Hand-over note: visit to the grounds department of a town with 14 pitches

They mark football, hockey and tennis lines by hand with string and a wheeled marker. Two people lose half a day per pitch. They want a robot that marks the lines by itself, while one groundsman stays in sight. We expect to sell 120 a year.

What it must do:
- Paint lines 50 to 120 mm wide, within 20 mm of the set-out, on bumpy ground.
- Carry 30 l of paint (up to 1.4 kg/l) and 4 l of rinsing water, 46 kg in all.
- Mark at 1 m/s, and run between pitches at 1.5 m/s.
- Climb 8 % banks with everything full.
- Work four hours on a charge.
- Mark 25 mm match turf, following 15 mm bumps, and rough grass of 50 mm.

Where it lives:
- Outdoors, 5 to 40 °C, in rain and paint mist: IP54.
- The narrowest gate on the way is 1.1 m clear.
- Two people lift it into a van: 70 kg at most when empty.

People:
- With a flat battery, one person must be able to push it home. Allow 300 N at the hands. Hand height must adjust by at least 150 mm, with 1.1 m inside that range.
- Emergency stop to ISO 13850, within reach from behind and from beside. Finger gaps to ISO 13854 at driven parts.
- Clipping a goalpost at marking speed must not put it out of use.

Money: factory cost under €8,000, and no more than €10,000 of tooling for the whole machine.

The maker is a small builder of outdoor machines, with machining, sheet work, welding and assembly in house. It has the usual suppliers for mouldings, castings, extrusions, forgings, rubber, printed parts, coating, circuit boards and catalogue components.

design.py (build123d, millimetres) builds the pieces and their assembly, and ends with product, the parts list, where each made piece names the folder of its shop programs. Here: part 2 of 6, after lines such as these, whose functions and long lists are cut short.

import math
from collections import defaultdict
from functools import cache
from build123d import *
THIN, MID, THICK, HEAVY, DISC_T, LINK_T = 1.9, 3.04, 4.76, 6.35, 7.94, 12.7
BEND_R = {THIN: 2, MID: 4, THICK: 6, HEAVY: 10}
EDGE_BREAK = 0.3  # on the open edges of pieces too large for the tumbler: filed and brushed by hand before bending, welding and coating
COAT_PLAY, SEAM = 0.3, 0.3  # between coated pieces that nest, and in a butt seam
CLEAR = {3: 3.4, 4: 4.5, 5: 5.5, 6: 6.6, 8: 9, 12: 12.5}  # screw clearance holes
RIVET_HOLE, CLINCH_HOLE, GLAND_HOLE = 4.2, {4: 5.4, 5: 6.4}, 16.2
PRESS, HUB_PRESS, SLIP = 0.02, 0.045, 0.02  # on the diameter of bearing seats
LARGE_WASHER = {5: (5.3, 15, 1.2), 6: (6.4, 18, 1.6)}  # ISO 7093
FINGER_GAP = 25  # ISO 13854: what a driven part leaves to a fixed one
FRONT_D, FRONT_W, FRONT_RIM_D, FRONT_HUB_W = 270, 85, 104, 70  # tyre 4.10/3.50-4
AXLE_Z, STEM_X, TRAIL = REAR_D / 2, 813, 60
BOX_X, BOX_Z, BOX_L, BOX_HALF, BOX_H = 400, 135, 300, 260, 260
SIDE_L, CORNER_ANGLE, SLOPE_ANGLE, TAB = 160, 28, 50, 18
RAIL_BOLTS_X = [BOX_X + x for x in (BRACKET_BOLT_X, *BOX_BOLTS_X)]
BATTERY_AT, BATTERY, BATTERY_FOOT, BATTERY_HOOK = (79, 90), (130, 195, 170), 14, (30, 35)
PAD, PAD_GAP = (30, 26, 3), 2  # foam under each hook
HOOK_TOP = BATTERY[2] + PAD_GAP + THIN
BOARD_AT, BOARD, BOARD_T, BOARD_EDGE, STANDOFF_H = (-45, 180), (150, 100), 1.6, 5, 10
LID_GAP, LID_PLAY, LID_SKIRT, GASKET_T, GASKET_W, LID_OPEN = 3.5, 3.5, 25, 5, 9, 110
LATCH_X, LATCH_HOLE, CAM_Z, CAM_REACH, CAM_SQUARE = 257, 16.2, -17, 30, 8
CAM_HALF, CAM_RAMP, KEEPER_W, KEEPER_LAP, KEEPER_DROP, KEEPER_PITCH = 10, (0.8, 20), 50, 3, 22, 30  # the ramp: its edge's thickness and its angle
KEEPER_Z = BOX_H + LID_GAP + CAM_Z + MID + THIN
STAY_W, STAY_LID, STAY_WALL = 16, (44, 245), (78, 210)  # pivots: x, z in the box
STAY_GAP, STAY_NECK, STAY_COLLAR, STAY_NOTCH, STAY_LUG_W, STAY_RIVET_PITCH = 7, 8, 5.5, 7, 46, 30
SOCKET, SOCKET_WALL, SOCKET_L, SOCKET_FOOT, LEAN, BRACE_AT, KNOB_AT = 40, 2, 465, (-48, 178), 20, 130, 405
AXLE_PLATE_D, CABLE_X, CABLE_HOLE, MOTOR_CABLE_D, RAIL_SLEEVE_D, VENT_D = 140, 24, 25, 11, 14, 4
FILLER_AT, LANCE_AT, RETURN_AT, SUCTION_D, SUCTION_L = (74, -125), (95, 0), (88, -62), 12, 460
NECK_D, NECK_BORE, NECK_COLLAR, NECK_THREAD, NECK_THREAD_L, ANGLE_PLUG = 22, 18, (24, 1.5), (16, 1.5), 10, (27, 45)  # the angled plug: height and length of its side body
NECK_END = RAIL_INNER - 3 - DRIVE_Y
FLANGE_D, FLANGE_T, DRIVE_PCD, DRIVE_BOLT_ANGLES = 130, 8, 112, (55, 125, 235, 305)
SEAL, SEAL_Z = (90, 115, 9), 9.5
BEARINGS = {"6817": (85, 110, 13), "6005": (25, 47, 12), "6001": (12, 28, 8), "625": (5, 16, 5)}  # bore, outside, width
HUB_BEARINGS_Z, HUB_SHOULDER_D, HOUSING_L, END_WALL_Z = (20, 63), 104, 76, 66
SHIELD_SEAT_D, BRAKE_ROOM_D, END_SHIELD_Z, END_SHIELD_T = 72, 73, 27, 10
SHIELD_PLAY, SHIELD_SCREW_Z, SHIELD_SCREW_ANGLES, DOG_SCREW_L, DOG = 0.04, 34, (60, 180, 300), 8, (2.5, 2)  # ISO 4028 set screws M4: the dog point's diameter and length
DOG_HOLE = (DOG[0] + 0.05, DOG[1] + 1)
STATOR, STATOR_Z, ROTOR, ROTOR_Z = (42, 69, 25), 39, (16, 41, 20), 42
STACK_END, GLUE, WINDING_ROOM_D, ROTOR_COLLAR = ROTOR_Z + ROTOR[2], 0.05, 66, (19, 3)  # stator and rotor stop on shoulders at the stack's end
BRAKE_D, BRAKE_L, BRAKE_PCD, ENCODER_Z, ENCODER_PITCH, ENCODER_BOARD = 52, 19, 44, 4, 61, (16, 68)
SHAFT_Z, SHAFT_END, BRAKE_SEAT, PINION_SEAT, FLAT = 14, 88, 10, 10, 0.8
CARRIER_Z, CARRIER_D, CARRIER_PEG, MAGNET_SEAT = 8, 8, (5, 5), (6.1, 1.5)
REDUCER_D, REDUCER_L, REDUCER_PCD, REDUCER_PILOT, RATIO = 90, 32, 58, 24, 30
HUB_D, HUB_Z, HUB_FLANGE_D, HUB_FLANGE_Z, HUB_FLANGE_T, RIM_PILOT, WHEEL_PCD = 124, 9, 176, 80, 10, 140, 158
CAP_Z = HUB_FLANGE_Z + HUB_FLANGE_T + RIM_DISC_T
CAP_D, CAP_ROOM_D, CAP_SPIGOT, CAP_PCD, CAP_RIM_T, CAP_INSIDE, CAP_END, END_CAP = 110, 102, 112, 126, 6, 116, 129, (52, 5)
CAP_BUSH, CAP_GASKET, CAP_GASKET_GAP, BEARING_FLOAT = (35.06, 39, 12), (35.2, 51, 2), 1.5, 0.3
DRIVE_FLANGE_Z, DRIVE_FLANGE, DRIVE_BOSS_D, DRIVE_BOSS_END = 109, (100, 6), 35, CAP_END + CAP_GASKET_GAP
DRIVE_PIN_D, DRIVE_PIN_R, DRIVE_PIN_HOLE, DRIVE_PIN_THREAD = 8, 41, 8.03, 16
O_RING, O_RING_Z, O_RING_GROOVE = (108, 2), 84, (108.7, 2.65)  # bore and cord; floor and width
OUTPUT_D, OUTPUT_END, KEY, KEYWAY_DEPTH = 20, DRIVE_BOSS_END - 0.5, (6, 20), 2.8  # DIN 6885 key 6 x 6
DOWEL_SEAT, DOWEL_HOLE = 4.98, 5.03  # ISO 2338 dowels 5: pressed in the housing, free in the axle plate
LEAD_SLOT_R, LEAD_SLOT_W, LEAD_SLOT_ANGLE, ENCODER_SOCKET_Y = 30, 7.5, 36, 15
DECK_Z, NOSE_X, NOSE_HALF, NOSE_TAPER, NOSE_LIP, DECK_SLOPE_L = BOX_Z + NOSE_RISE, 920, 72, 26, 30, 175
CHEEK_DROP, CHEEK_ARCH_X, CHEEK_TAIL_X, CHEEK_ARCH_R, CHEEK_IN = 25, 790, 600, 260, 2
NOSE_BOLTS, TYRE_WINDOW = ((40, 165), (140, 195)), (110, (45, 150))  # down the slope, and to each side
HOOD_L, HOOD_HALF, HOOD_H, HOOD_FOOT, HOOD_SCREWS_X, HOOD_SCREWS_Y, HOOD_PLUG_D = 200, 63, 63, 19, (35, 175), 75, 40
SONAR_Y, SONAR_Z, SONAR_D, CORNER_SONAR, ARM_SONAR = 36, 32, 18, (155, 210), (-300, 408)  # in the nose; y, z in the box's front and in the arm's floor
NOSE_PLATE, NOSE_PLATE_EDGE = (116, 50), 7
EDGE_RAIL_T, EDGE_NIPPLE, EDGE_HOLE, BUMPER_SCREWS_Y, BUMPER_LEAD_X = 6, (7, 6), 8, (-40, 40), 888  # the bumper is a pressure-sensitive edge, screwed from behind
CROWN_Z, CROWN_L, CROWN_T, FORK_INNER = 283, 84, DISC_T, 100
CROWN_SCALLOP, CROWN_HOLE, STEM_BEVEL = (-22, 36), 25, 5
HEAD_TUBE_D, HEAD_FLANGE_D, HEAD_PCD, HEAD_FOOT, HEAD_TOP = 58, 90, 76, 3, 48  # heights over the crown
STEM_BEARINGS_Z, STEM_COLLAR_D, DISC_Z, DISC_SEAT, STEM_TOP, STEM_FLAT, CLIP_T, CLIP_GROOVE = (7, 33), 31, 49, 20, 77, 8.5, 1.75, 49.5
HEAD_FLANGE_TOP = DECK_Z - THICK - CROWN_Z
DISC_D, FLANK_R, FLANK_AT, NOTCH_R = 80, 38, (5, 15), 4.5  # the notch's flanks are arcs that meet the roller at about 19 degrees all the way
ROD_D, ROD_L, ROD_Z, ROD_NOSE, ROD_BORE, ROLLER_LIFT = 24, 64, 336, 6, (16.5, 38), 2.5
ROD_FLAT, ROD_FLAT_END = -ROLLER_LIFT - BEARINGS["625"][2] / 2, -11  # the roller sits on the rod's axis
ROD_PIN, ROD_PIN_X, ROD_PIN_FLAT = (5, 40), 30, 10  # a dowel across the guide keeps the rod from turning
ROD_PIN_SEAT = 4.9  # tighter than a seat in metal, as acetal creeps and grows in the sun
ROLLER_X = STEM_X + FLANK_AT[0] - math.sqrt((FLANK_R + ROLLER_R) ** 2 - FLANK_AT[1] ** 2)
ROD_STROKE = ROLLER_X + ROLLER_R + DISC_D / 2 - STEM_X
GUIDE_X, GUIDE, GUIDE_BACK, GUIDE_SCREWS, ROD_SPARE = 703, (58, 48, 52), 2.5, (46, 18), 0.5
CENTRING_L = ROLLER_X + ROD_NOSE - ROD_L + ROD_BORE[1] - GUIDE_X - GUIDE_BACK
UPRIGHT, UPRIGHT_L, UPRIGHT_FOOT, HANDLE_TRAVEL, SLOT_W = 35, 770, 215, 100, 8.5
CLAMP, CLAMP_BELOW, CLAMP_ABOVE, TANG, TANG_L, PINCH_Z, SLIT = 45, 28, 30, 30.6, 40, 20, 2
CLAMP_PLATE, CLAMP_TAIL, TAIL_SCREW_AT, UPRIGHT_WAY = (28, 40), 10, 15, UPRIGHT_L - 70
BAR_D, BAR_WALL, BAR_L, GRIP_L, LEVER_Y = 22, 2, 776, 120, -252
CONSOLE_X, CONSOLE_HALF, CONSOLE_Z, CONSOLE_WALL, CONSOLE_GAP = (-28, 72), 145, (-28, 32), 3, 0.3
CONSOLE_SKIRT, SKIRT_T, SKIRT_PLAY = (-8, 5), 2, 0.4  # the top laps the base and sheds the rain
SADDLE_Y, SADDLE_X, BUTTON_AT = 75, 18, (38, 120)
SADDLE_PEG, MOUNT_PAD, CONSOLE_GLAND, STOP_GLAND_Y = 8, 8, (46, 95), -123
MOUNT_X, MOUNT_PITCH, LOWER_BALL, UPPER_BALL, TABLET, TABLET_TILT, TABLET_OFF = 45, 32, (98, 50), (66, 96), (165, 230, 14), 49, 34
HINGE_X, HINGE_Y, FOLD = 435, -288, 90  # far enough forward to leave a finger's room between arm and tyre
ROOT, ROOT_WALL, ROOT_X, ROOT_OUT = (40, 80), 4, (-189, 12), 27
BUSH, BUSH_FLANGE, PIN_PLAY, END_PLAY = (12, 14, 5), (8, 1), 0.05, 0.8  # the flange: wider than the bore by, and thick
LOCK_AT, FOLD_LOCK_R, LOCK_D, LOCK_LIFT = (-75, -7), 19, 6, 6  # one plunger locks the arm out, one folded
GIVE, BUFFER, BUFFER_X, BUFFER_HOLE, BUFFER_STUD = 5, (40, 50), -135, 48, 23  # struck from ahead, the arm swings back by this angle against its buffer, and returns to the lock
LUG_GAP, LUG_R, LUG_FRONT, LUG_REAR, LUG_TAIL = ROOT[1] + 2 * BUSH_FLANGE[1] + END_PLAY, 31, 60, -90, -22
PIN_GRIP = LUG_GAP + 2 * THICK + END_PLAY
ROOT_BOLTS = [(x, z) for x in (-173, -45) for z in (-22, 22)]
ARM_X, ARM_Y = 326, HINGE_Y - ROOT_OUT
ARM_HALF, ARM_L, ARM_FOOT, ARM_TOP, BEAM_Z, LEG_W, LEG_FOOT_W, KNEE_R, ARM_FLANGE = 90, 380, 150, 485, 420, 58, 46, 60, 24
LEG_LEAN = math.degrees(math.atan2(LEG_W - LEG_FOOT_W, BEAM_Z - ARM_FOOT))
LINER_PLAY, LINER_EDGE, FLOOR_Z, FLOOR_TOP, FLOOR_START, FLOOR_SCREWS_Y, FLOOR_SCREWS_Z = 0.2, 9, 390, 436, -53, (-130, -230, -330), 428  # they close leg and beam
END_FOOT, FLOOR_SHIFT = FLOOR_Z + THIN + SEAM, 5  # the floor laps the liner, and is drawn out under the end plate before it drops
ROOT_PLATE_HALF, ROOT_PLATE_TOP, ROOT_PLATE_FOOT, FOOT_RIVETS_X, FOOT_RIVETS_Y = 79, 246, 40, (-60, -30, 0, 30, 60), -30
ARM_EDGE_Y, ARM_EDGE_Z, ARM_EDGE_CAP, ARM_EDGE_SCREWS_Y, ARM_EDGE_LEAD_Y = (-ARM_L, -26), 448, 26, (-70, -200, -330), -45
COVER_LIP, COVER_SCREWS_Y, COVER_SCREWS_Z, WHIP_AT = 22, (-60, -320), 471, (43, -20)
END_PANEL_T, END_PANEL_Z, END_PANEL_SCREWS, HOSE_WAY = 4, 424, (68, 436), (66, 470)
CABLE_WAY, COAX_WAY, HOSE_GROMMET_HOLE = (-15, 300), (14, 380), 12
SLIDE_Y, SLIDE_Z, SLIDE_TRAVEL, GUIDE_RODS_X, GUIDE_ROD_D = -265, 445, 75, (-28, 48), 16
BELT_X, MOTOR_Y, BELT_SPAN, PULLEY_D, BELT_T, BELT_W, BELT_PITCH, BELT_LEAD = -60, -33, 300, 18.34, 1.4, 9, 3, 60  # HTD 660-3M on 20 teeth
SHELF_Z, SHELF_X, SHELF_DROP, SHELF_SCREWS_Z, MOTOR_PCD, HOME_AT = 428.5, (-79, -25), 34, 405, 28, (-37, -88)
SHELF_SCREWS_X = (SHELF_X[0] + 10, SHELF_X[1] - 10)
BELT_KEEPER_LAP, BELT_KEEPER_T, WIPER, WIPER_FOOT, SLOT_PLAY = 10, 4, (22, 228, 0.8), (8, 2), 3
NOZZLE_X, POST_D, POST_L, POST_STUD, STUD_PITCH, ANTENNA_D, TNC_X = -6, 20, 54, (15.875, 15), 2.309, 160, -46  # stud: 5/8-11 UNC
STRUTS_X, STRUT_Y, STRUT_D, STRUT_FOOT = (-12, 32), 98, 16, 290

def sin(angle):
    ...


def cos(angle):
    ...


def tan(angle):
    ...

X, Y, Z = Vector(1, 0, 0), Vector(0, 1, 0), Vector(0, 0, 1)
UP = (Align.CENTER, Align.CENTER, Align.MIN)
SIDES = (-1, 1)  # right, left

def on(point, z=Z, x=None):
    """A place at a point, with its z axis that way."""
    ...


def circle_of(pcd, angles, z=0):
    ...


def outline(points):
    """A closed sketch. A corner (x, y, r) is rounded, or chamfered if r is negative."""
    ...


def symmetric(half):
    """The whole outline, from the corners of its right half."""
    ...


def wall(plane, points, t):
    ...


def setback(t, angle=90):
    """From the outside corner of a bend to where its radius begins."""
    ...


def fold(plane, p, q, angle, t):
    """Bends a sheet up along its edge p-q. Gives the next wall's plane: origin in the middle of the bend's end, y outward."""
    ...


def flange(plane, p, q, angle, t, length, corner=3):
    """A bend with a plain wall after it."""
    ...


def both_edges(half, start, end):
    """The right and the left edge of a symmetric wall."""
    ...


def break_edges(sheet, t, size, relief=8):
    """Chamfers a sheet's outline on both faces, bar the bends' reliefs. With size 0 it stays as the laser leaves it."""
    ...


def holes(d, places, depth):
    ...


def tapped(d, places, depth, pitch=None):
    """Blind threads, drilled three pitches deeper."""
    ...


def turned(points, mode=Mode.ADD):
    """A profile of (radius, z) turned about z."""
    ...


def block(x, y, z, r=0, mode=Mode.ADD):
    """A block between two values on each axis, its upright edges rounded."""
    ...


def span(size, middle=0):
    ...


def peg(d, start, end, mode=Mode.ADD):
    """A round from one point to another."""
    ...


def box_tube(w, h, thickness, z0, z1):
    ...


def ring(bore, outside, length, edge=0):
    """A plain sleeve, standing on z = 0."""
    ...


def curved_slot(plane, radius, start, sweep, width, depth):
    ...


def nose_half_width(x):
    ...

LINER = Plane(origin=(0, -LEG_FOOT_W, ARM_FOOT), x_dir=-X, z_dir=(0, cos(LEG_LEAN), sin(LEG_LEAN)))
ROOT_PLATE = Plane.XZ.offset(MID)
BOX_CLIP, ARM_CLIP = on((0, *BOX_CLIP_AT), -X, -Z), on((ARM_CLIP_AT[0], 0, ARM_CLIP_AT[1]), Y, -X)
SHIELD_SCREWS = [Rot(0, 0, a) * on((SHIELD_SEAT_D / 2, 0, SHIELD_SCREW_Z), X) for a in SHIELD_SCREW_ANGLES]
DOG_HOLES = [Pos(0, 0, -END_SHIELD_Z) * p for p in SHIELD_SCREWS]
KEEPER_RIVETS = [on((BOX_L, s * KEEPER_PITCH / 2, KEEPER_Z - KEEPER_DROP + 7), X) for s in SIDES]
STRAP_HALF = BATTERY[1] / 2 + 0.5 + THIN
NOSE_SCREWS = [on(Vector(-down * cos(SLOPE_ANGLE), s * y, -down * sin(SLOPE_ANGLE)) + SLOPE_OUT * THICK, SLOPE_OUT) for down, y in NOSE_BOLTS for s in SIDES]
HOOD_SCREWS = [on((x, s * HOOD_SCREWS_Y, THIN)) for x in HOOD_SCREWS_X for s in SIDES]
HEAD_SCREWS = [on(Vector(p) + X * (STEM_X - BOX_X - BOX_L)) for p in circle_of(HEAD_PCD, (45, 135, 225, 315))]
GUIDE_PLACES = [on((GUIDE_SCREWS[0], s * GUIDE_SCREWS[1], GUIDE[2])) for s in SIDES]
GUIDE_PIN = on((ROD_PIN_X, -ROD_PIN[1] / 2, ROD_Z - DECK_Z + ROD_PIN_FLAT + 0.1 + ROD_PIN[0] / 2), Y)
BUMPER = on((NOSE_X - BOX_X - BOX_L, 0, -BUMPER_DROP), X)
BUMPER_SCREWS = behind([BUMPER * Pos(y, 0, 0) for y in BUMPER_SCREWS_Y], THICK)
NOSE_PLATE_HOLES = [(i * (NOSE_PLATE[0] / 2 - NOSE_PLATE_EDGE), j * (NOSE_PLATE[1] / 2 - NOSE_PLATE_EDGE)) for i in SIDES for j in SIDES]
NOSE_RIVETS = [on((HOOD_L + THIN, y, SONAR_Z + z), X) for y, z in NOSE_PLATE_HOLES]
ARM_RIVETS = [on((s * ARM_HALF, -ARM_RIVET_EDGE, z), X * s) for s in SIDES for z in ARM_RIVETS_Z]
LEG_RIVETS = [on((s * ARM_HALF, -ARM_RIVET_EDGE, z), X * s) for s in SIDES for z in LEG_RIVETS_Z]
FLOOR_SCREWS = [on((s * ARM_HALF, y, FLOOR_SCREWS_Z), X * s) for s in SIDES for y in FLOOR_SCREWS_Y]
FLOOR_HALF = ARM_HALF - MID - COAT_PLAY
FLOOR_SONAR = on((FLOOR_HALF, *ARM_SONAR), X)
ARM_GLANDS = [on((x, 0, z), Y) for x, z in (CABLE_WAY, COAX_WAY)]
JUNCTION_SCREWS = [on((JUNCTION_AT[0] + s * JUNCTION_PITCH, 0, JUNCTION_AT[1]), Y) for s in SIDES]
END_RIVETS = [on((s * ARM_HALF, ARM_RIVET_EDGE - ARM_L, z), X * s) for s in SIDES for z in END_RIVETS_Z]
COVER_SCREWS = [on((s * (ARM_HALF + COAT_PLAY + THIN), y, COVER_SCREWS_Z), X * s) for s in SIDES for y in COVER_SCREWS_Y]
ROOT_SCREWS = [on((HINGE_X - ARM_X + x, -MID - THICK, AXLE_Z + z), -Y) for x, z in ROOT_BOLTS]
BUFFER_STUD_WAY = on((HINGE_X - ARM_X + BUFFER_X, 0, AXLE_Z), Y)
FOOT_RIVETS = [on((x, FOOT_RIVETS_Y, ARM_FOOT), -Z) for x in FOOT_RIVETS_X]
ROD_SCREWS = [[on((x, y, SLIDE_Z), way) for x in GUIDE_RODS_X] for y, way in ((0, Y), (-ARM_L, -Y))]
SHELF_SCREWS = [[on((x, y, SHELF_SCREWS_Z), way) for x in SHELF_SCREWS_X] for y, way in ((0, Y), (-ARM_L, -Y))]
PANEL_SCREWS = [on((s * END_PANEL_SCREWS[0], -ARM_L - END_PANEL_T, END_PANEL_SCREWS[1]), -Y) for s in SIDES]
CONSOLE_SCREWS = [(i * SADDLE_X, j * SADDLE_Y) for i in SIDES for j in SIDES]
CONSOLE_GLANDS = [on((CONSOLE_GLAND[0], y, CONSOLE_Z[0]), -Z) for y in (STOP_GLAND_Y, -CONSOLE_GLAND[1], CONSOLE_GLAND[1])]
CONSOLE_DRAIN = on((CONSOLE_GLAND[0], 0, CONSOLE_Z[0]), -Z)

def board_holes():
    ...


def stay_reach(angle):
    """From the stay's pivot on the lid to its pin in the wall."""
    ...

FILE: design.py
@cache
def make_latch_cam():
    with BuildPart() as part:
        wall(Plane.XY, [(-CAM_HALF, -CAM_HALF, 8), (CAM_REACH, -CAM_HALF, 4), (CAM_REACH, CAM_HALF, 4), (-CAM_HALF, CAM_HALF, 8)], MID)
        ramp = [(-CAM_HALF, CAM_RAMP[0]), (0, CAM_RAMP[0] + CAM_HALF * tan(CAM_RAMP[1])), (-CAM_HALF, 2 * MID)]
        extrude(Plane.YZ * outline(ramp), amount=CAM_REACH, both=True, mode=Mode.SUBTRACT)  # draws the lid down on its gasket
        block(span(CAM_SQUARE + 0.2), span(CAM_SQUARE + 0.2), (0, MID), mode=Mode.SUBTRACT)
    return part.part


@cache
def make_latch_keeper():
    """An angle inside the front wall; y runs away from that wall, z down from its top."""
    s, reach = setback(THIN), BOX_L - THIN - LATCH_X - CAM_REACH + KEEPER_LAP
    with BuildPart() as part:
        wall(Plane.XY, symmetric([(KEEPER_W / 2, s), (KEEPER_W / 2, reach, 6)]), THIN)
        flange(Plane.XY, (-KEEPER_W / 2, s), (KEEPER_W / 2, s), 90, THIN, KEEPER_DROP - s)
        holes(RIVET_HOLE, [on((p.position.Y, 0, KEEPER_Z - p.position.Z), Y) for p in KEEPER_RIVETS], THIN)
    return part.part


@cache
def make_lid_stay():
    """With the lid open, its own weight drops the notch over the pin; it is lifted to shut the lid."""
    start, end, slot = stay_reach(0) - 3, stay_reach(LID_OPEN) - 0.15, STAY_NECK + 0.3
    with BuildPart() as part:
        with BuildSketch():
            for width, first, mode in ((STAY_W, 0, Mode.ADD), (slot, start, Mode.SUBTRACT)):
                with Locations(((first + end) / 2, 0)):
                    SlotCenterToCenter(end - first, width, mode=mode)
                with Locations((end, STAY_NOTCH / 2)):
                    SlotCenterToCenter(STAY_NOTCH, width, rotation=90, mode=mode)
            Circle(slot / 2, mode=Mode.SUBTRACT)
        extrude(amount=THIN)
    return part.part


@cache
def make_stay_lug():
    s, drop = setback(THIN), BOX_H + LID_GAP - STAY_LID[1]
    with BuildPart() as part:
        wall(Plane.XY, symmetric([(STAY_LUG_W / 2, s), (STAY_LUG_W / 2, 23, 3)]), THIN)
        flange(Plane.XY, (-STAY_LUG_W / 2, s), (STAY_LUG_W / 2, s), 90, THIN, drop + 10 - s, corner=16)
        holes(RIVET_HOLE, [(k * STAY_RIVET_PITCH / 2, 14) for k in SIDES], THIN)
        holes(CLEAR[5], [on((0, 0, drop), Y)], THIN)
    return part.part


@cache
def make_stay_bush():
    with BuildPart() as part:
        turned([(2.65, 0), (9, 0, -0.3), (9, STAY_COLLAR - 0.2), (STAY_NECK / 2, STAY_COLLAR - 0.2), (STAY_NECK / 2, STAY_COLLAR + THIN + 0.2, -0.3), (2.65, STAY_COLLAR + THIN + 0.2)])
    return part.part


@cache
def make_stay_pin():
    neck = STAY_GAP - LARGE_WASHER[5][2] + THIN + 0.6
    with BuildPart() as part:
        turned([(0, 0), (STAY_NECK / 2, 0, -0.3), (STAY_NECK / 2, neck), (7, neck), (7, neck + 3, -0.5), (0, neck + 3)])
        holes(5, [(0, 0)], neck + 3)
    return part.part


@cache
def make_battery_tray():
    half, end = BATTERY[0] / 2 + 0.5 - BEND_R[THIN], STRAP_HALF + BATTERY_FOOT + 9
    with BuildPart() as part:
        wall(Plane.XY, symmetric([(45, -end, 4), (45, -BATTERY[1] / 2, 4), (half, -BATTERY[1] / 2), (half, BATTERY[1] / 2), (45, BATTERY[1] / 2, 4), (45, end, 4)]), THIN)
        for p, q in both_edges(half, -BATTERY[1] / 2, BATTERY[1] / 2):
            flange(Plane.XY, p, q, 90, THIN, 20)
        holes(CLEAR[5], [(0, s * (STRAP_HALF + BATTERY_FOOT)) for s in SIDES], THIN)
    return part.part


@cache
def make_battery_strap():
    """One of two hooks over the battery's top; y runs outward from its leg."""
    s, top = setback(THIN), Plane(origin=(0, 0, HOOK_TOP), x_dir=X, z_dir=-Z)
    half, leg_l = BATTERY_HOOK[0] / 2, HOOK_TOP - 2 * s
    with BuildPart() as part:
        wall(top, symmetric([(half, s), (half, BATTERY_HOOK[1], 3)]), THIN)
        leg = flange(top, (-half, s), (half, s), 90, THIN, leg_l, corner=0)
        flange(leg, (half, leg_l), (-half, leg_l), -90, THIN, BATTERY_FOOT + 7)
        holes(CLINCH_HOLE[5], [(0, BATTERY_FOOT)], THIN)
    return part.part


@cache
def make_battery_pad():
    with BuildPart() as part:
        block(span(PAD[0]), span(PAD[1]), (0, PAD[2]), 3)
    return part.part


@cache
def make_controller_board():
    with BuildPart() as part:
        block(span(BOARD[0]), span(BOARD[1]), (0, BOARD_T))
        holes(3.2, board_holes(), BOARD_T)
    return part.part


@cache
def make_suction_lance():
    return ring(SUCTION_D - 2, SUCTION_D, SUCTION_L)


# ---------------------------------------------------------------- wheel drive

@cache
def make_motor_housing():
    seat, small, stator = (BEARINGS["6817"][0] - SLIP) / 2, BEARINGS["6001"], (STATOR[1] + GLUE) / 2
    with BuildPart() as part:
        turned([(BRAKE_ROOM_D / 2, 0, -1), (FLANGE_D / 2, 0, -0.5), (FLANGE_D / 2, FLANGE_T, -0.5), (SEAL[0] / 2, FLANGE_T), (SEAL[0] / 2, HUB_BEARINGS_Z[0], -0.8),
                (seat, HUB_BEARINGS_Z[0]), (seat, HOUSING_L, -1), (REDUCER_PILOT / 2, HOUSING_L), (REDUCER_PILOT / 2, END_WALL_Z + small[2]), (small[1] / 2, END_WALL_Z + small[2]),
                (small[1] / 2, END_WALL_Z, -0.5), (WINDING_ROOM_D / 2, END_WALL_Z), (WINDING_ROOM_D / 2, STACK_END), (stator, STACK_END), (stator, END_SHIELD_Z + END_SHIELD_T, -0.4),
                (SHIELD_SEAT_D / 2, END_SHIELD_Z + END_SHIELD_T), (SHIELD_SEAT_D / 2, END_SHIELD_Z), (BRAKE_ROOM_D / 2, END_SHIELD_Z - 2)])
        holes(6, circle_of(DRIVE_PCD, DRIVE_BOLT_ANGLES), FLANGE_T)
        holes(DOWEL_SEAT, circle_of(DRIVE_PCD, (90, 270)), FLANGE_T)
        holes(4, circle_of(DRIVE_PCD, (0, 180)), FLANGE_T)
        holes(4, SHIELD_SCREWS, DOG_SCREW_L)
        holes(5, circle_of(REDUCER_PCD, (45, 135, 225, 315), HOUSING_L), HOUSING_L - END_WALL_Z)
    return part.part


@cache
def make_drive_cover():
    """Closes the brake's room and carries the drive's socket."""
    with BuildPart() as part:
        Cylinder(FLANGE_D / 2, THIN, align=UP)
        holes(CLEAR[6], circle_of(DRIVE_PCD, DRIVE_BOLT_ANGLES), THIN)
        holes(DOWEL_HOLE + 0.17, circle_of(DRIVE_PCD, (90, 270)), THIN)
        holes(CLEAR[4], circle_of(DRIVE_PCD, (0, 180)), THIN)
        holes(NECK_D + 0.15, [(CABLE_X, 0)], THIN)
    return part.part


@cache
def make_socket_neck():
    """Takes the leads of stator, brake and encoder through the rail to their socket; its collar lies inside the cover."""
    r, (collar, t), core, step = NECK_D / 2, NECK_COLLAR, NECK_THREAD[0] / 2, NECK_END + NECK_THREAD_L
    with BuildPart() as part:
        turned([(core, NECK_END), (r, NECK_END, -0.8), (r, 0), (collar / 2, 0), (collar / 2, t), (NECK_BORE / 2, t, -1), (NECK_BORE / 2, step), (core, step)])
    return part.part


@cache
def make_end_shield():
    """A slip fit, so that it strains neither bearing seat; three dog points keep it on its shoulder and take the brake's torque."""
    _, outside, width = BEARINGS["6001"]
    r, floor = (SHIELD_SEAT_D - SHIELD_PLAY) / 2, END_SHIELD_T - width - BEARING_FLOAT
    with BuildPart() as part:
        turned([(12, 0), (r, 0, -0.3), (r, END_SHIELD_T, -0.5), (outside / 2, END_SHIELD_T, -0.5), (outside / 2, floor), (12, floor)])
        holes(3, circle_of(BRAKE_PCD, (60, 180, 300)) + circle_of(ENCODER_PITCH, (90, 270)), END_SHIELD_T)
        holes(DOG_HOLE[0], DOG_HOLES, DOG_HOLE[1])
        curved_slot(Plane.XY, LEAD_SLOT_R, -LEAD_SLOT_ANGLE / 2, LEAD_SLOT_ANGLE, LEAD_SLOT_W, END_SHIELD_T)  # the stator's leads pass straight out, into the socket's neck
    return part.part


@cache
def make_rotor_shaft():
    journal, width = (BEARINGS["6001"][0] + PRESS / 2) / 2, BEARINGS["6001"][2]
    rear, body, collar, collar_end = END_SHIELD_Z + END_SHIELD_T, (ROTOR[0] - GLUE) / 2, ROTOR_COLLAR[0] / 2, STACK_END + ROTOR_COLLAR[1]
    brake, pinion = (BRAKE_SEAT - SLIP) / 2, (PINION_SEAT - SLIP) / 2
    with BuildPart() as part:
        turned([(0, SHAFT_Z), (brake, SHAFT_Z, -0.4), (brake, rear - width - 1), (journal, rear - width - 1, -0.4), (journal, rear), (body, rear, -0.4),
                (body, STACK_END), (collar, STACK_END), (collar, collar_end), (body, collar_end), (body, END_WALL_Z, -0.4),
                (journal, END_WALL_Z), (journal, END_WALL_Z + width, -0.4), (pinion, END_WALL_Z + width), (pinion, SHAFT_END, -0.5), (0, SHAFT_END)])
        holes(CARRIER_PEG[0], [(0, 0, SHAFT_Z)], CARRIER_PEG[1] + 1)
        block((BRAKE_SEAT / 2 - FLAT, 8), span(16), (SHAFT_Z, END_SHIELD_Z - 1), mode=Mode.SUBTRACT)
        block((PINION_SEAT / 2 - FLAT, 8), span(16), (HOUSING_L, SHAFT_END), mode=Mode.SUBTRACT)
    return part.part


@cache
def make_magnet_carrier():
    """Holds the encoder's magnet clear of the steel shaft."""
    r, end = (CARRIER_PEG[0] - GLUE) / 2, SHAFT_Z + CARRIER_PEG[1]
    with BuildPart() as part:
        turned([(0, CARRIER_Z), (CARRIER_D / 2, CARRIER_Z, -0.3), (CARRIER_D / 2, SHAFT_Z), (r, SHAFT_Z), (r, end, -0.4), (0, end)])
        holes(MAGNET_SEAT[0], [(0, 0, CARRIER_Z)], MAGNET_SEAT[1])
    return part.part


@cache
def make_wheel_hub():
    """Each bearing is pressed in from its own end, through a wider bore."""
    seat, face = (BEARINGS["6817"][1] - HUB_PRESS) / 2, HUB_FLANGE_Z + HUB_FLANGE_T
    inner, outer, seal = HUB_BEARINGS_Z[0] + BEARINGS["6817"][2], HUB_BEARINGS_Z[1], SEAL_Z + SEAL[2]
    with BuildPart() as part:
        turned([(SEAL[1] / 2, HUB_Z, -0.5), (HUB_D / 2, HUB_Z, -1), (HUB_D / 2, HUB_FLANGE_Z - 8), (RIM_PILOT / 2, HUB_FLANGE_Z), (HUB_FLANGE_D / 2, HUB_FLANGE_Z, -0.5),
                (HUB_FLANGE_D / 2, face, -0.5), (RIM_PILOT / 2, face), (RIM_PILOT / 2, CAP_Z, -0.5), (CAP_SPIGOT / 2, CAP_Z, -1), (CAP_SPIGOT / 2, HOUSING_L + 1), (seat, HOUSING_L),
                (seat, outer), (HUB_SHOULDER_D / 2, outer), (HUB_SHOULDER_D / 2, inner), (seat, inner), (seat, seal, -0.8), (SEAL[1] / 2, seal)])
        holes(6, circle_of(WHEEL_PCD, range(30, 360, 60), HUB_FLANGE_Z), HUB_FLANGE_T)
        tapped(5, circle_of(CAP_PCD, range(0, 360, 60), CAP_Z), 10)
    return part.part


@cache
def make_housing_spacer():
    return ring(BEARINGS["6817"][0] + 0.2, 91, HUB_BEARINGS_Z[1] - HUB_BEARINGS_Z[0] - BEARINGS["6817"][2], 0.5)


@cache
def make_hub_cap():
    """Closes the drive; the rim passes over it."""
    spigot, rim, nose = (CAP_SPIGOT - 0.12) / 2, CAP_Z + CAP_RIM_T, HOUSING_L + 1.5
    floor, (low, high), edge = O_RING_GROOVE[0] / 2, span(O_RING_GROOVE[1], O_RING_Z), (RIM_PILOT - 0.5) / 2
    with BuildPart() as part:
        turned([(CAP_BUSH[1] / 2, CAP_INSIDE, -0.5), (CAP_ROOM_D / 2, CAP_INSIDE), (CAP_ROOM_D / 2, nose, -0.5), (spigot, nose, -1),
                (spigot, low), (floor, low), (floor, high), (spigot, high), (spigot, CAP_Z),
                (edge, CAP_Z), (edge, rim, -1), (CAP_D / 2, rim), (CAP_D / 2, CAP_END, -2), (CAP_BUSH[1] / 2, CAP_END)])
        holes(CLEAR[5], circle_of(CAP_PCD, range(0, 360, 60), rim), CAP_RIM_T)
        holes(DRIVE_PIN_THREAD, [(0, -DRIVE_PIN_R, CAP_END)], CAP_END - CAP_INSIDE)  # M16 x 1.5
    return part.part


@cache
def make_drive_flange():
    """Keyed and clamped on the reducer's shaft; the drive pin drops into any of its holes."""
    d, t = DRIVE_FLANGE
    with BuildPart() as part:
        turned([(OUTPUT_D / 2, DRIVE_FLANGE_Z, -0.5), (d / 2, DRIVE_FLANGE_Z, -0.5), (d / 2, DRIVE_FLANGE_Z + t, -0.5), (DRIVE_BOSS_D / 2, DRIVE_FLANGE_Z + t),
                (DRIVE_BOSS_D / 2, DRIVE_BOSS_END, -0.8), (OUTPUT_D / 2, DRIVE_BOSS_END)])
        holes(DRIVE_PIN_HOLE, circle_of(2 * DRIVE_PIN_R, range(30, 360, 60), DRIVE_FLANGE_Z), t)
        block((0, OUTPUT_D / 2 + KEYWAY_DEPTH), span(KEY[0]), (DRIVE_FLANGE_Z, DRIVE_BOSS_END), mode=Mode.SUBTRACT)
    return part.part


@cache
def make_wheel_ring():
    """Spreads the wheel screws' load over the rim's thin disc."""
    with BuildPart() as part:
        add(ring(RIM_PILOT + 1, HUB_FLANGE_D, THICK))
        holes(CLEAR[6], circle_of(WHEEL_PCD, range(30, 360, 60)), THICK)
    return part.part


@cache
def make_end_cap():
    with BuildPart() as part:
        turned([(4.25, 0), (END_CAP[0] / 2, 0), (END_CAP[0] / 2, END_CAP[1], -2), (4.25, END_CAP[1])])
    return part.part


@cache
def make_end_cap_gasket():
    return ring(*CAP_GASKET)


@cache
def make_encoder_board():
    with BuildPart() as part:
        block(span(ENCODER_BOARD[0]), span(ENCODER_BOARD[1]), (0, BOARD_T))
        holes(3.2, circle_of(ENCODER_PITCH, (90, 270)), BOARD_T)
    return part.part

# ---------------------------------------------------------------- nose and fork

@cache
def make_nose_deck(edge=EDGE_BREAK):
    s, rear = setback(THICK, SLOPE_ANGLE), BOX_X + BOX_L
    top, front = Plane(origin=(0, 0, 0), x_dir=Y, z_dir=-Z), NOSE_X - rear - setback(THICK)
    wide, narrow = nose_half_width(rear + s), nose_half_width(rear + front)
    with BuildPart() as part:
        wall(top, symmetric([(wide, s), (narrow, front)]), THICK)
        flange(top, (narrow, front), (-narrow, front), 90, THICK, NOSE_LIP - setback(THICK))
        slope = fold(top, (-wide, s), (wide, s), SLOPE_ANGLE, THICK)
        wall(slope, symmetric([(wide, 0), (nose_half_width(rear - DECK_SLOPE_L * cos(SLOPE_ANGLE)), DECK_SLOPE_L - s, 6)]), THICK)
        window = symmetric([(TYRE_WINDOW[0] / 2, down - s, 10) for down in TYRE_WINDOW[1]])
        extrude(slope * outline(window), amount=THICK, dir=slope.z_dir, mode=Mode.SUBTRACT)  # room for mud over the tyre
        holes(HEAD_TUBE_D + 0.3, [(STEM_X - rear, 0)], THICK)
        holes(CLEAR[6], HEAD_SCREWS + NOSE_SCREWS, THICK)
        holes(CLINCH_HOLE[5], HOOD_SCREWS + [Pos(GUIDE_X - rear, 0, -GUIDE[2]) * p for p in GUIDE_PLACES], THICK + THIN)
        holes(CLEAR[5], BUMPER_SCREWS, THICK)
        holes(EDGE_HOLE, [BUMPER, (BUMPER_LEAD_X - rear, 0)], THICK)  # for the bumper's lead
        break_edges(part, THICK, edge)
    return part.part


@cache
def make_nose_cheek(edge=EDGE_BREAK):
    """x runs back along the cheek from under the nose's tip, y is the height over the deck's underside."""
    along = lambda x: (NOSE_X - x) / cos(NOSE_TAPER)
    knee = along(BOX_X + BOX_L + THICK * tan(SLOPE_ANGLE / 2) + (MID + CHEEK_IN) * sin(NOSE_TAPER))
    tail, fall = along(CHEEK_TAIL_X), cos(NOSE_TAPER) * tan(SLOPE_ANGLE)
    front, low, tip = along(NOSE_X - 12), THICK - CHEEK_DROP, (tail - 7, (knee - tail) * fall - 7)
    with BuildPart() as part:
        with BuildSketch() as plate:
            with BuildLine():
                Polyline((along(CHEEK_ARCH_X), low), (front, low), (front, 0), (knee, 0), (tail, (knee - tail) * fall), tip)
                RadiusArc(tip, (along(CHEEK_ARCH_X), low), -CHEEK_ARCH_R)
            make_face()
            fillet(plate.vertices().sort_by_distance((knee, 0, 0))[0], BEND_R[THICK] + 2)
        extrude(amount=MID, dir=Z)
        break_edges(part, MID, edge)
    return part.part


@cache
def make_nose_housing():
    s, top = setback(THIN), Plane(origin=(0, 0, HOOD_H), x_dir=Y, z_dir=-Z)
    half, rear, front, side_h = HOOD_HALF - s, 1, HOOD_L - s, HOOD_H - 2 * s
    with BuildPart() as part:
        wall(top, symmetric([(half, rear), (half, front)]), THIN)
        flange(top, (half - 1, front), (1 - half, front), 90, THIN, HOOD_H - s - 0.3, corner=0)
        for p, q in both_edges(half, rear, front - 1):
            length = (front - 1 - rear) / 2
            side = flange(top, p, q, 90, THIN, side_h, corner=0)
            flange(side, (length, side_h), (-length, side_h), -90, THIN, HOOD_FOOT - BEND_R[THIN], corner=6)
        holes(CLEAR[5], HOOD_SCREWS, THIN)
        holes(HOOD_PLUG_D, [(STEM_X - BOX_X - BOX_L, 0, HOOD_H)], THIN)
        holes(SONAR_D + 0.3, [on((HOOD_L, k * SONAR_Y, SONAR_Z), X) for k in SIDES], THIN)
        holes(RIVET_HOLE, NOSE_RIVETS, 2 * THIN)
    return part.part


@cache
def make_nose_plate():
    with BuildPart() as part:
        block(span(NOSE_PLATE[0]), span(NOSE_PLATE[1]), (0, THIN), 3)
        holes(SONAR_D + 0.3, [(s * SONAR_Y, 0) for s in SIDES], THIN)
        holes(RIVET_HOLE, NOSE_PLATE_HOLES, THIN)
    return part.part


@cache
def make_head_tube():
    _, outside, width = BEARINGS["6005"]
    seat, groove, top = (outside - PRESS) / 2, STEM_BEARINGS_Z[0], STEM_BEARINGS_Z[1] + width
    with BuildPart() as part:
        turned([(seat, HEAD_FOOT, -0.5), (HEAD_FLANGE_D / 2, HEAD_FOOT, -1), (HEAD_FLANGE_D / 2, HEAD_FLANGE_TOP, -0.5), (HEAD_TUBE_D / 2, HEAD_FLANGE_TOP), (HEAD_TUBE_D / 2, HEAD_TOP, -1),
                (20.5, HEAD_TOP), (20.5, top), (seat, top), (seat, groove), (CLIP_GROOVE / 2, groove), (CLIP_GROOVE / 2, groove - CLIP_T - 0.1), (seat, groove - CLIP_T - 0.1)])  # groove: DIN 472, 47
        holes(6, circle_of(HEAD_PCD, (45, 135, 225, 315), HEAD_FOOT), HEAD_FLANGE_TOP - HEAD_FOOT)
    return part.part


@cache
def make_outer_spacer():
    return ring(41, BEARINGS["6005"][1] - 0.2, STEM_BEARINGS_Z[1] - STEM_BEARINGS_Z[0] - BEARINGS["6005"][2], 0.3)


@cache
def make_inner_spacer():
    return ring(BEARINGS["6005"][0] + 0.2, STEM_COLLAR_D, STEM_BEARINGS_Z[1] - STEM_BEARINGS_Z[0] - BEARINGS["6005"][2], 0.3)


@cache
def make_disc_spacer():
    return ring(BEARINGS["6005"][0] + 0.2, STEM_COLLAR_D, DISC_Z - STEM_BEARINGS_Z[1] - BEARINGS["6005"][2], 0.3)


@cache
def make_stem():
    seat, thread, spigot = (BEARINGS["6005"][0] - SLIP) / 2, DISC_Z + DISC_T - 0.5, (CROWN_HOLE - 0.2) / 2
    with BuildPart() as part:
        turned([(0, -CROWN_T), (spigot, -CROWN_T, -STEM_BEVEL), (spigot, 0), (STEM_COLLAR_D / 2, 0), (STEM_COLLAR_D / 2, STEM_BEARINGS_Z[0]), (seat, STEM_BEARINGS_Z[0]),
                (seat, DISC_Z - 1, -0.8), (DISC_SEAT / 2, DISC_Z - 1), (DISC_SEAT / 2, thread, -0.5),
                (6.5, thread), (6.5, thread + 3.15), (8, thread + 3.15), (8, STEM_TOP, -1.3), (0, STEM_TOP)])  # M16, with a relief
        block((STEM_FLAT, 12), span(24), (DISC_Z - 0.5, thread), mode=Mode.SUBTRACT)
    return part.part


@cache
def make_fork_crown():
    (x, y), c, half = CROWN_SCALLOP, CROWN_L / 2, FORK_INNER / 2
    with BuildPart() as part:
        wall(Plane.XY.offset(-CROWN_T), [(c, -half), (c, half), (-c, half), (-c, y + 6), (x, y - 8, 10), (x, 8 - y, 10), (-c, -y - 6), (-c, -half)], CROWN_T)  # cut back over the tyre
        holes(CROWN_HOLE, [(0, 0)], CROWN_T)
    return part.part


@cache
def make_fork_leg():
    """x is forward and y up, from the top of the crown at the stem."""
    drop, c = CROWN_Z - FRONT_D / 2, CROWN_L / 2
    with BuildPart() as part:
        wall(Plane.XY, [(c, 0), (c - 2, -74, 25), (-TRAIL - 4, -drop - 32, 15), (-TRAIL - 22, 16 - drop, 25), (-c, -36, 20), (-c, 0)], THICK)
        holes(CLEAR[12], [(-TRAIL, -drop)], THICK)
    return part.part


@cache
def make_notched_disc():
    with BuildPart() as part:
        with BuildSketch() as disc:
            with Locations(*[(FLANK_AT[0], s * FLANK_AT[1]) for s in SIDES]):
                Circle(FLANK_R)
            Rectangle(DISC_D, 2 * DISC_D, align=(Align.MIN, Align.CENTER))
            Circle(DISC_D / 2, mode=Mode.INTERSECT)
            fillet(disc.vertices().sort_by_distance((NOTCH_R - FLANK_R, 0, 0))[0], NOTCH_R)
            fillet(disc.vertices().group_by(Axis.X)[0], 10)
        extrude(amount=DISC_T, dir=Z)
        with BuildSketch():
            Circle(DISC_SEAT / 2 + 0.1)
            with Locations((STEM_FLAT + 0.1 + 5, 0)):
                Rectangle(10, 30, mode=Mode.SUBTRACT)
        extrude(amount=DISC_T, mode=Mode.SUBTRACT)
    return part.part


def pin_flat():
    """Along the centring rod, the ends of the flat that the guide's dowel lies on."""
    pin = GUIDE_X + ROD_PIN_X - ROLLER_X
    return pin - ROD_PIN[0] / 2 - ROD_SPARE, pin + ROD_PIN[0] / 2 + ROD_STROKE + ROD_SPARE


@cache
def make_centring_rod():
    """z runs forward, to the roller at 0; x is up. The spring lies inside it."""
    r, rear = (ROD_D - 0.15) / 2, ROD_NOSE - ROD_L
    with BuildPart() as part:
        turned([(0, rear), (r, rear, -0.5), (r, ROD_NOSE, -0.5), (0, ROD_NOSE)])
        holes(ROD_BORE[0], [(0, 0, rear)], ROD_BORE[1])
        block((ROD_FLAT, ROD_D), span(ROD_D), (ROD_FLAT_END, ROD_NOSE), mode=Mode.SUBTRACT)
        block((ROD_PIN_FLAT, ROD_D), span(ROD_D), pin_flat(), mode=Mode.SUBTRACT)
        holes(5, [on((0, 0, 0), X)], ROD_D)
    return part.part


@cache
def make_rod_guide():
    with BuildPart() as part:
        block((0, GUIDE[0]), span(GUIDE[1]), (0, GUIDE[2]))
        holes(ROD_D, [on((GUIDE[0], 0, ROD_Z - DECK_Z), X)], GUIDE[0] - GUIDE_BACK)
        holes(CLEAR[5], GUIDE_PLACES, GUIDE[2])
        holes(ROD_PIN_SEAT, [GUIDE_PIN], GUIDE[1])
    return part.part


@cache
def make_roller_spacer():
    return ring(5.2, 8, ROLLER_LIFT)


@cache
def make_centring_spring():
    return ring(12, 16, CENTRING_L)


@cache
def make_axle_spacer():
    return ring(12.2, 16.5, (FORK_INNER - FRONT_HUB_W) / 2, 0.3)


@cache
def make_axle_sleeve():
    return ring(12.2, 16.5, FRONT_HUB_W - 2 * BEARINGS["6001"][2], 0.3)


# ---------------------------------------------------------------- handle

@cache
def make_upright():
    with BuildPart() as part:
        box_tube(UPRIGHT, UPRIGHT, SOCKET_WALL, 0, UPRIGHT_L)
        with BuildSketch(Plane.YZ.offset(UPRIGHT / 2)):
            with Locations((0, KNOB_AT - UPRIGHT_FOOT)):
                SlotOverall(2 * HANDLE_TRAVEL + 8, SLOT_W, rotation=90)
        extrude(amount=-SOCKET_WALL, mode=Mode.SUBTRACT)
        holes(CLEAR[6], [on((0, 0, UPRIGHT_L - TANG_L / 2), Y)], UPRIGHT)
        holes(HOSE_GROMMET_HOLE, [on((UPRIGHT / 2, 0, UPRIGHT_WAY), X)], 2 * SOCKET_WALL)
    return part.part


@cache
def make_clamp_plate():
    """The knob's nut; its tail reaches down to a screw at the socket's foot, so that it stays in place without the knob."""
    (w, h), screw = CLAMP_PLATE, TAIL_SCREW_AT - KNOB_AT
    with BuildPart() as part:
        wall(Plane.XY, symmetric([(8, screw - 8, 3), (8, screw + 8), (CLAMP_TAIL / 2, screw + 14), (CLAMP_TAIL / 2, -h / 2 - 12), (w / 2, -h / 2), (w / 2, h / 2 - 6), (w / 2 - 3, h / 2)]), DISC_T)
        holes(8, [(0, 0)], DISC_T)
        holes(5, [(0, screw)], DISC_T)
    return part.part


@cache
def make_bar_clamp():
    with BuildPart() as part:
        block(span(CLAMP), span(CLAMP), (-CLAMP_BELOW, CLAMP_ABOVE))
        block(span(TANG), span(TANG), (-CLAMP_BELOW - TANG_L, -CLAMP_BELOW), 3)
        holes(BAR_D, [on((0, 0, 0), Y)], CLAMP)
        holes(CLEAR[6], [on((0, 0, -CLAMP_BELOW - TANG_L / 2), Y)], CLAMP)
        holes(6, [on((0, 0, PINCH_Z), X)], CLAMP)
        holes(CLEAR[6], [on((CLAMP / 2, 0, PINCH_Z), X)], CLAMP / 2)
        block(span(SLIT), span(CLAMP), (0, CLAMP_ABOVE), mode=Mode.SUBTRACT)
    return part.part


@cache
def make_crossbar():
    with BuildPart() as part:
        add(ring(BAR_D - 2 * BAR_WALL, BAR_D, BAR_L))
        holes(SADDLE_PEG + 0.4, [on((BAR_D / 2, 0, BAR_L / 2 + s * SADDLE_Y), X) for s in SIDES], BAR_D / 2)  # for the console's pegs
    return part.part


def console_plan(out, z, mode=Mode.ADD):
    """The console's outline, so much further out, between two heights."""
    block((CONSOLE_X[0] - out, CONSOLE_X[1] + out), span(2 * (CONSOLE_HALF + out)), z, 14 + out, mode)


def console_shell(height):
    """Half of the console, from the parting at the bar's axis to that height, with two saddles that grip the bar."""
    k = math.copysign(1, height)
    inside = sorted((0, height - k * CONSOLE_WALL))
    with BuildPart() as shell:
        console_plan(0, sorted((k * CONSOLE_GAP, height)))
        fillet(shell.edges().group_by(Axis.Z)[0 if k < 0 else -1], 6)
        with BuildPart(mode=Mode.SUBTRACT) as room:
            console_plan(-CONSOLE_WALL, inside)
            fillet(room.edges().group_by(Axis.Z)[0 if k < 0 else -1], 3)
        for s in SIDES:
            block((CONSOLE_X[0] + 2, SADDLE_X + 7), span(14, s * SADDLE_Y), sorted((k * CONSOLE_GAP, height - k * 2)))
        holes(BAR_D, [on((0, 0, 0), Y)], CONSOLE_HALF)
    return shell.part


@cache
def make_console_top():
    with BuildPart() as part:
        add(console_shell(CONSOLE_Z[1]))
        with BuildPart() as skirt:
            console_plan(SKIRT_PLAY + SKIRT_T, CONSOLE_SKIRT)
            chamfer(skirt.edges().group_by(Axis.Z)[-1], SKIRT_T)
            console_plan(SKIRT_PLAY, (CONSOLE_SKIRT[0], CONSOLE_GAP), Mode.SUBTRACT)
            console_plan(-CONSOLE_WALL / 2, CONSOLE_SKIRT, Mode.SUBTRACT)
            block(span(BAR_D), span(3 * CONSOLE_HALF), (CONSOLE_SKIRT[0], 0), mode=Mode.SUBTRACT)
            holes(BAR_D, [on((0, 0, 0), Y)], 2 * CONSOLE_HALF)
        for s in SIDES:
            peg(SADDLE_PEG, (0, s * SADDLE_Y, BAR_D / 2 - 4), (0, s * SADDLE_Y, BAR_D / 2 + 1))  # keeps the console from turning on the bar
        block((MOUNT_X - 24, CONSOLE_X[1] - 2), span(2 * MOUNT_PITCH), (CONSOLE_Z[1] - MOUNT_PAD, CONSOLE_Z[1] - 2), 2)
        holes(5, CONSOLE_SCREWS, 16)  # heat-set inserts
        holes(16.2, [(*BUTTON_AT, CONSOLE_Z[1])], 2 * CONSOLE_WALL)
        holes(CLEAR[5], [(MOUNT_X, s * MOUNT_PITCH / 2, CONSOLE_Z[1]) for s in SIDES], MOUNT_PAD)
    return part.part


@cache
def make_console_base():
    with BuildPart() as part:
        add(console_shell(CONSOLE_Z[0]))
        holes(CLEAR[4], CONSOLE_SCREWS, -CONSOLE_Z[0])
        holes(8, [(*p, CONSOLE_Z[0]) for p in CONSOLE_SCREWS], 7)
        holes(GLAND_HOLE, CONSOLE_GLANDS, CONSOLE_WALL)
        holes(12.2, [CONSOLE_DRAIN], CONSOLE_WALL)
    return part.part


# ---------------------------------------------------------------- arm

@cache
def make_hinge_bracket():
    s, back = setback(THICK), -BOX_HALF - HINGE_Y
    base, half = Plane(origin=(0, back, 0), x_dir=-Z, z_dir=-Y), LUG_GAP / 2 + THICK - setback(THICK)
    middle, flat = (LUG_FRONT + LUG_REAR) / 2, back - s
    stop = ARM_X + ARM_HALF - HINGE_X  # the folded arm's cheek lands on this edge
    lug = [(LUG_REAR, flat), (LUG_REAR, LUG_TAIL + 3, 12), (LUG_TAIL, LUG_TAIL, 8), (-9, -LUG_R, 15), (12, -LUG_R, 12), (20, stop, 6), (LUG_FRONT, stop, 5), (LUG_FRONT, flat)]
    with BuildPart() as part:
        wall(base, symmetric([(half, LUG_REAR), (half, LUG_FRONT)]), THICK)
        for k, (p, q) in zip((-1, 1), both_edges(half, LUG_REAR, LUG_FRONT)):
            wall(fold(base, p, q, 90, THICK), [(k * (x - middle), flat - y, *r) for x, y, *r in lug], THICK)
        holes(BUSH[0], [(0, 0)], LUG_GAP)
        holes(12, [(*LOCK_AT, LUG_GAP / 2), (0, -FOLD_LOCK_R, LUG_GAP / 2)], THICK)  # M12 x 1.5 for the plungers
        holes(CLEAR[8], [on((x - HINGE_X, back, 0), Y) for x in RAIL_BOLTS_X[:3]], THICK)
    return part.part


@cache
def make_arm_root():
    """z runs forward; the hinge pin lies along y."""
    axis = ROOT_OUT - ROOT[0] / 2
    with BuildPart() as part:
        box_tube(*ROOT, ROOT_WALL, *ROOT_X)
        holes(BUSH[1], [on((axis, 0, 0), Y)], ROOT[1])
        holes(LOCK_D + 0.2, [on((axis, ROOT[1] / 2, -FOLD_LOCK_R), Y)], 2 * ROOT_WALL)
        top = Plane(origin=(axis, ROOT[1] / 2, 0), x_dir=Z, z_dir=Y)
        curved_slot(top, math.hypot(*LOCK_AT), math.degrees(math.atan2(LOCK_AT[1], LOCK_AT[0])), GIVE, LOCK_D + 0.2, 2 * ROOT_WALL)  # the buffer holds its end on the lock's pin
        holes(CLEAR[6], [on((-ROOT[0] / 2, z, x), X) for x, z in ROOT_BOLTS], 2 * ROOT_WALL)
        holes(8, [on((-ROOT[0] / 2, 0, BUFFER_X), X)], 2 * ROOT_WALL)
        holes(BUFFER_HOLE, [on((ROOT[0] / 2, 0, BUFFER_X), X)], 2 * ROOT_WALL)
    return part.part


@cache
def make_hinge_pin():
    grip, r = PIN_GRIP, (BUSH[0] - PIN_PLAY) / 2
    with BuildPart() as part:
        turned([(0, 3), (8, 3, -0.8), (8, 0), (r, 0), (r, -grip), (4, -grip), (4, -grip - 1.1), (r, -grip - 1.1), (r, -grip - 4, -1), (0, -grip - 4)])  # groove: DIN 6799, 8
    return part.part


def arm_channel(plane, foot, flange_foot):
    half, top = ARM_HALF - MID - setback(MID), ARM_TOP - THIN
    inside = FLOOR_HALF - THIN - SEAM
    apron = [(inside, foot, 3), (inside, flange_foot - MID), (half, flange_foot - MID)]  # closes the floor's end
    wall(plane, symmetric([*(apron if foot < flange_foot else [(half, foot)]), (half, top)]), MID)
    for p, q in both_edges(half, flange_foot, top):
        flange(plane, p, q, 90, MID, ARM_FLANGE - 2)


@cache
def make_arm_back(edge=EDGE_BREAK):
    with BuildPart() as part:
        arm_channel(Plane.XZ, ARM_FOOT, ARM_FOOT)
        holes(RIVET_HOLE, ARM_RIVETS + LEG_RIVETS, 2 * MID)
        holes(CLEAR[6], ROOT_SCREWS + ROD_SCREWS[0], MID + THICK)
        holes(CLEAR[5], SHELF_SCREWS[0], MID)
        holes(GLAND_HOLE, ARM_GLANDS, MID)
        holes(CLEAR[4], JUNCTION_SCREWS, MID)
        holes(CLINCH_HOLE[5], [ARM_CLIP], MID)
        holes(CLEAR[8] + 1, [BUFFER_STUD_WAY], MID)
        holes(HOSE_GROMMET_HOLE, [on((HOSE_WAY[0], 0, HOSE_WAY[1]), Y)], MID)
        break_edges(part, MID, edge)
    return part.part


@cache
def make_arm_liner():
    """Closes the leg to a box, against twist and round the slide's motor; the seam at its foot drains it."""
    s, foot, height = setback(THIN), setback(THIN, 90 - LEG_LEAN), (FLOOR_Z - SEAM - ARM_FOOT) / cos(LEG_LEAN)
    half, reach, run = ARM_HALF - 2 * MID - LINER_PLAY - s, LEG_FOOT_W - LINER_EDGE - s, (height - s - 1) / 2
    with BuildPart() as part:
        wall(LINER, symmetric([(half, foot), (half, height)]), THIN)
        flange(LINER, (1 - half, foot), (half - 1, foot), 90 - LEG_LEAN, THIN, LEG_FOOT_W - MID - 0.8 - foot, corner=0)
        for k, (p, q) in zip((1, -1), both_edges(half, s + 1, height)):
            wall(fold(LINER, p, q, 90, THIN), [(k * run, 0), (k * run, reach, 3), (-k * run, reach + 2 * run * tan(LEG_LEAN), 3), (-k * run, 0)], THIN)
        holes(RIVET_HOLE, LEG_RIVETS + FOOT_RIVETS, 3 * MID)
    return part.part


@cache
def make_root_plate():
    """Spreads the root's bolts over the back, and ties the liner's foot to them."""
    s = setback(THICK)
    foot = ARM_FOOT + THIN + s
    with BuildPart() as part:
        wall(ROOT_PLATE, symmetric([(ROOT_PLATE_HALF, foot), (ROOT_PLATE_HALF, ROOT_PLATE_TOP, 5)]), THICK)
        flange(ROOT_PLATE, (-ROOT_PLATE_HALF, foot), (ROOT_PLATE_HALF, foot), 90, THICK, ROOT_PLATE_FOOT - MID - s)
        holes(CLEAR[6], ROOT_SCREWS, THICK)
        holes(CLEAR[8] + 1, [BUFFER_STUD_WAY], MID + THICK)
        holes(RIVET_HOLE, FOOT_RIVETS, THIN + THICK)
    return part.part


def slide_slots(plane, centres, d):
    """The ways of round bars that travel with the carriage; at each end they leave a finger's room."""
    with BuildSketch(plane) as slots:
        with Locations(*centres):
            SlotOverall(2 * (SLIDE_TRAVEL + FINGER_GAP) + d, d + 2 * SLOT_PLAY, rotation=90)
    extrude(slots.sketch, amount=THIN, mode=Mode.SUBTRACT)


@cache
def make_arm_floor(edge=EDGE_BREAK):
    """A tray that closes the beam from below."""
    s, plane = setback(THIN), Plane.XY.offset(FLOOR_Z)
    half, end, high, low = FLOOR_HALF - s, -ARM_L, FLOOR_TOP - FLOOR_Z - s, BEAM_Z + 1.5 - FLOOR_Z - s
    run = (FLOOR_START - end) / 2
    step = run - ARM_FLANGE - setback(MID) - FLOOR_SHIFT  # under the end plate's flanges
    with BuildPart() as part:
        wall(plane, symmetric([(half, end), (half, FLOOR_START)]), THIN)
        for k, (p, q) in zip((1, -1), both_edges(half, end, FLOOR_START)):
            wall(fold(plane, p, q, 90, THIN), [(k * run, 0), (k * run, low), (k * step, low), (k * step, high, 3), (-k * run, high, 3), (-k * run, 0)], THIN)
        holes(CLINCH_HOLE[4], FLOOR_SCREWS, 2 * MID)
        holes(SONAR_D + 0.3, [FLOOR_SONAR], THIN)
        slide_slots(plane, [(x, SLIDE_Y + STRUT_Y) for x in STRUTS_X], STRUT_D)
        break_edges(part, THIN, edge)
    return part.part


@cache
def make_arm_end():
    with BuildPart() as part:
        arm_channel(Plane(origin=(0, -ARM_L, 0), x_dir=-X, z_dir=Y), END_FOOT, BEAM_Z + 2)
        holes(RIVET_HOLE, END_RIVETS, 2 * MID)
        holes(CLEAR[6], ROD_SCREWS[1], MID)
        holes(CLEAR[5], SHELF_SCREWS[1], MID)
        holes(CLINCH_HOLE[4], PANEL_SCREWS, END_PANEL_T + MID)
        holes(HOSE_GROMMET_HOLE, [on((HOSE_WAY[0], -ARM_L, HOSE_WAY[1]), Y)], MID)
    return part.part


def arm_cheek(front, edge):
    """x runs inward along the arm, y is the height."""
    top = ARM_TOP - setback(THIN)
    with BuildPart() as part:
        wall(Plane.XY, [(0, ARM_FOOT), (0, top), (-ARM_L, top), (-ARM_L, BEAM_Z, 4), (-LEG_W, BEAM_Z, KNEE_R), (-LEG_FOOT_W, ARM_FOOT, 4)], MID)
        holes(RIVET_HOLE, [(p.position.Y, p.position.Z) for p in ARM_RIVETS + LEG_RIVETS + END_RIVETS if p.position.X > 0], MID)
        holes(CLINCH_HOLE[4], [(y, COVER_SCREWS_Z) for y in COVER_SCREWS_Y], MID)
        holes(CLEAR[4], [(y, FLOOR_SCREWS_Z) for y in FLOOR_SCREWS_Y], MID)
        if front:
            holes(CLEAR[5], [(y, ARM_EDGE_Z) for y in ARM_EDGE_SCREWS_Y], MID)
            holes(EDGE_HOLE, [(ARM_EDGE_LEAD_Y, ARM_EDGE_Z)], MID)
        break_edges(part, MID, edge)
    return part.part


@cache
def make_arm_cheek(edge=EDGE_BREAK):
    return arm_cheek(False, edge)


@cache
def make_front_cheek(edge=EDGE_BREAK):
    return arm_cheek(True, edge)


@cache
def make_arm_cover(edge=EDGE_BREAK):
    s, top = setback(THIN), Plane(origin=(0, 0, ARM_TOP), x_dir=X, z_dir=-Z)
    half, end = ARM_HALF + COAT_PLAY + THIN - s, ARM_L + END_PANEL_T
    with BuildPart() as part:
        wall(top, symmetric([(half, 0), (half, end)]), THIN)
        for p, q in both_edges(half, 0, end):
            flange(top, p, q, 90, THIN, COVER_LIP - s)
        holes(CLEAR[4], COVER_SCREWS, THIN)
        holes(8.2, [(*WHIP_AT, ARM_TOP)], THIN)
        slide_slots(top, [(NOZZLE_X, -SLIDE_Y)], POST_D)
        break_edges(part, THIN, edge)
    return part.part


@cache
def make_end_panel():
    with BuildPart() as part:
        block(span(2 * ARM_HALF - 5), (END_PANEL_Z, ARM_TOP - THIN - 0.3), (0, END_PANEL_T), 3)
        holes(HOSE_GROMMET_HOLE + 3, [HOSE_WAY], END_PANEL_T)
        holes(12, [(x, SLIDE_Z) for x in GUIDE_RODS_X], END_PANEL_T)
        holes(CLEAR[4], [(s * END_PANEL_SCREWS[0], END_PANEL_SCREWS[1]) for s in SIDES], END_PANEL_T)
    return part.part


def shelf(reach):
    """An angle on the arm's back or end; y runs away from that wall, z down from its top."""
    s = setback(MID)
    wall(Plane.XY, [(SHELF_X[0], s), (SHELF_X[1], s), (SHELF_X[1], reach, 6), (SHELF_X[0], reach, 6)], MID)
    flange(Plane.XY, (SHELF_X[0], s), (SHELF_X[1], s), 90, MID, SHELF_DROP - s)
    holes(CLINCH_HOLE[5], [on((x, 0, SHELF_Z - SHELF_SCREWS_Z), Y) for x in SHELF_SCREWS_X], MID)


@cache
def make_motor_shelf():
    with BuildPart() as part:
        shelf(-HOME_AT[1] + 10)
        with Locations((BELT_X, -MOTOR_Y - MID)):
            Hole(8.1, MID)
            holes(CLEAR[3], circle_of(MOTOR_PCD, (45, 135, 225, 315)), MID)
        holes(8, [(HOME_AT[0], -HOME_AT[1] - MID)], MID)  # M8 x 1 for the home switch
    return part.part
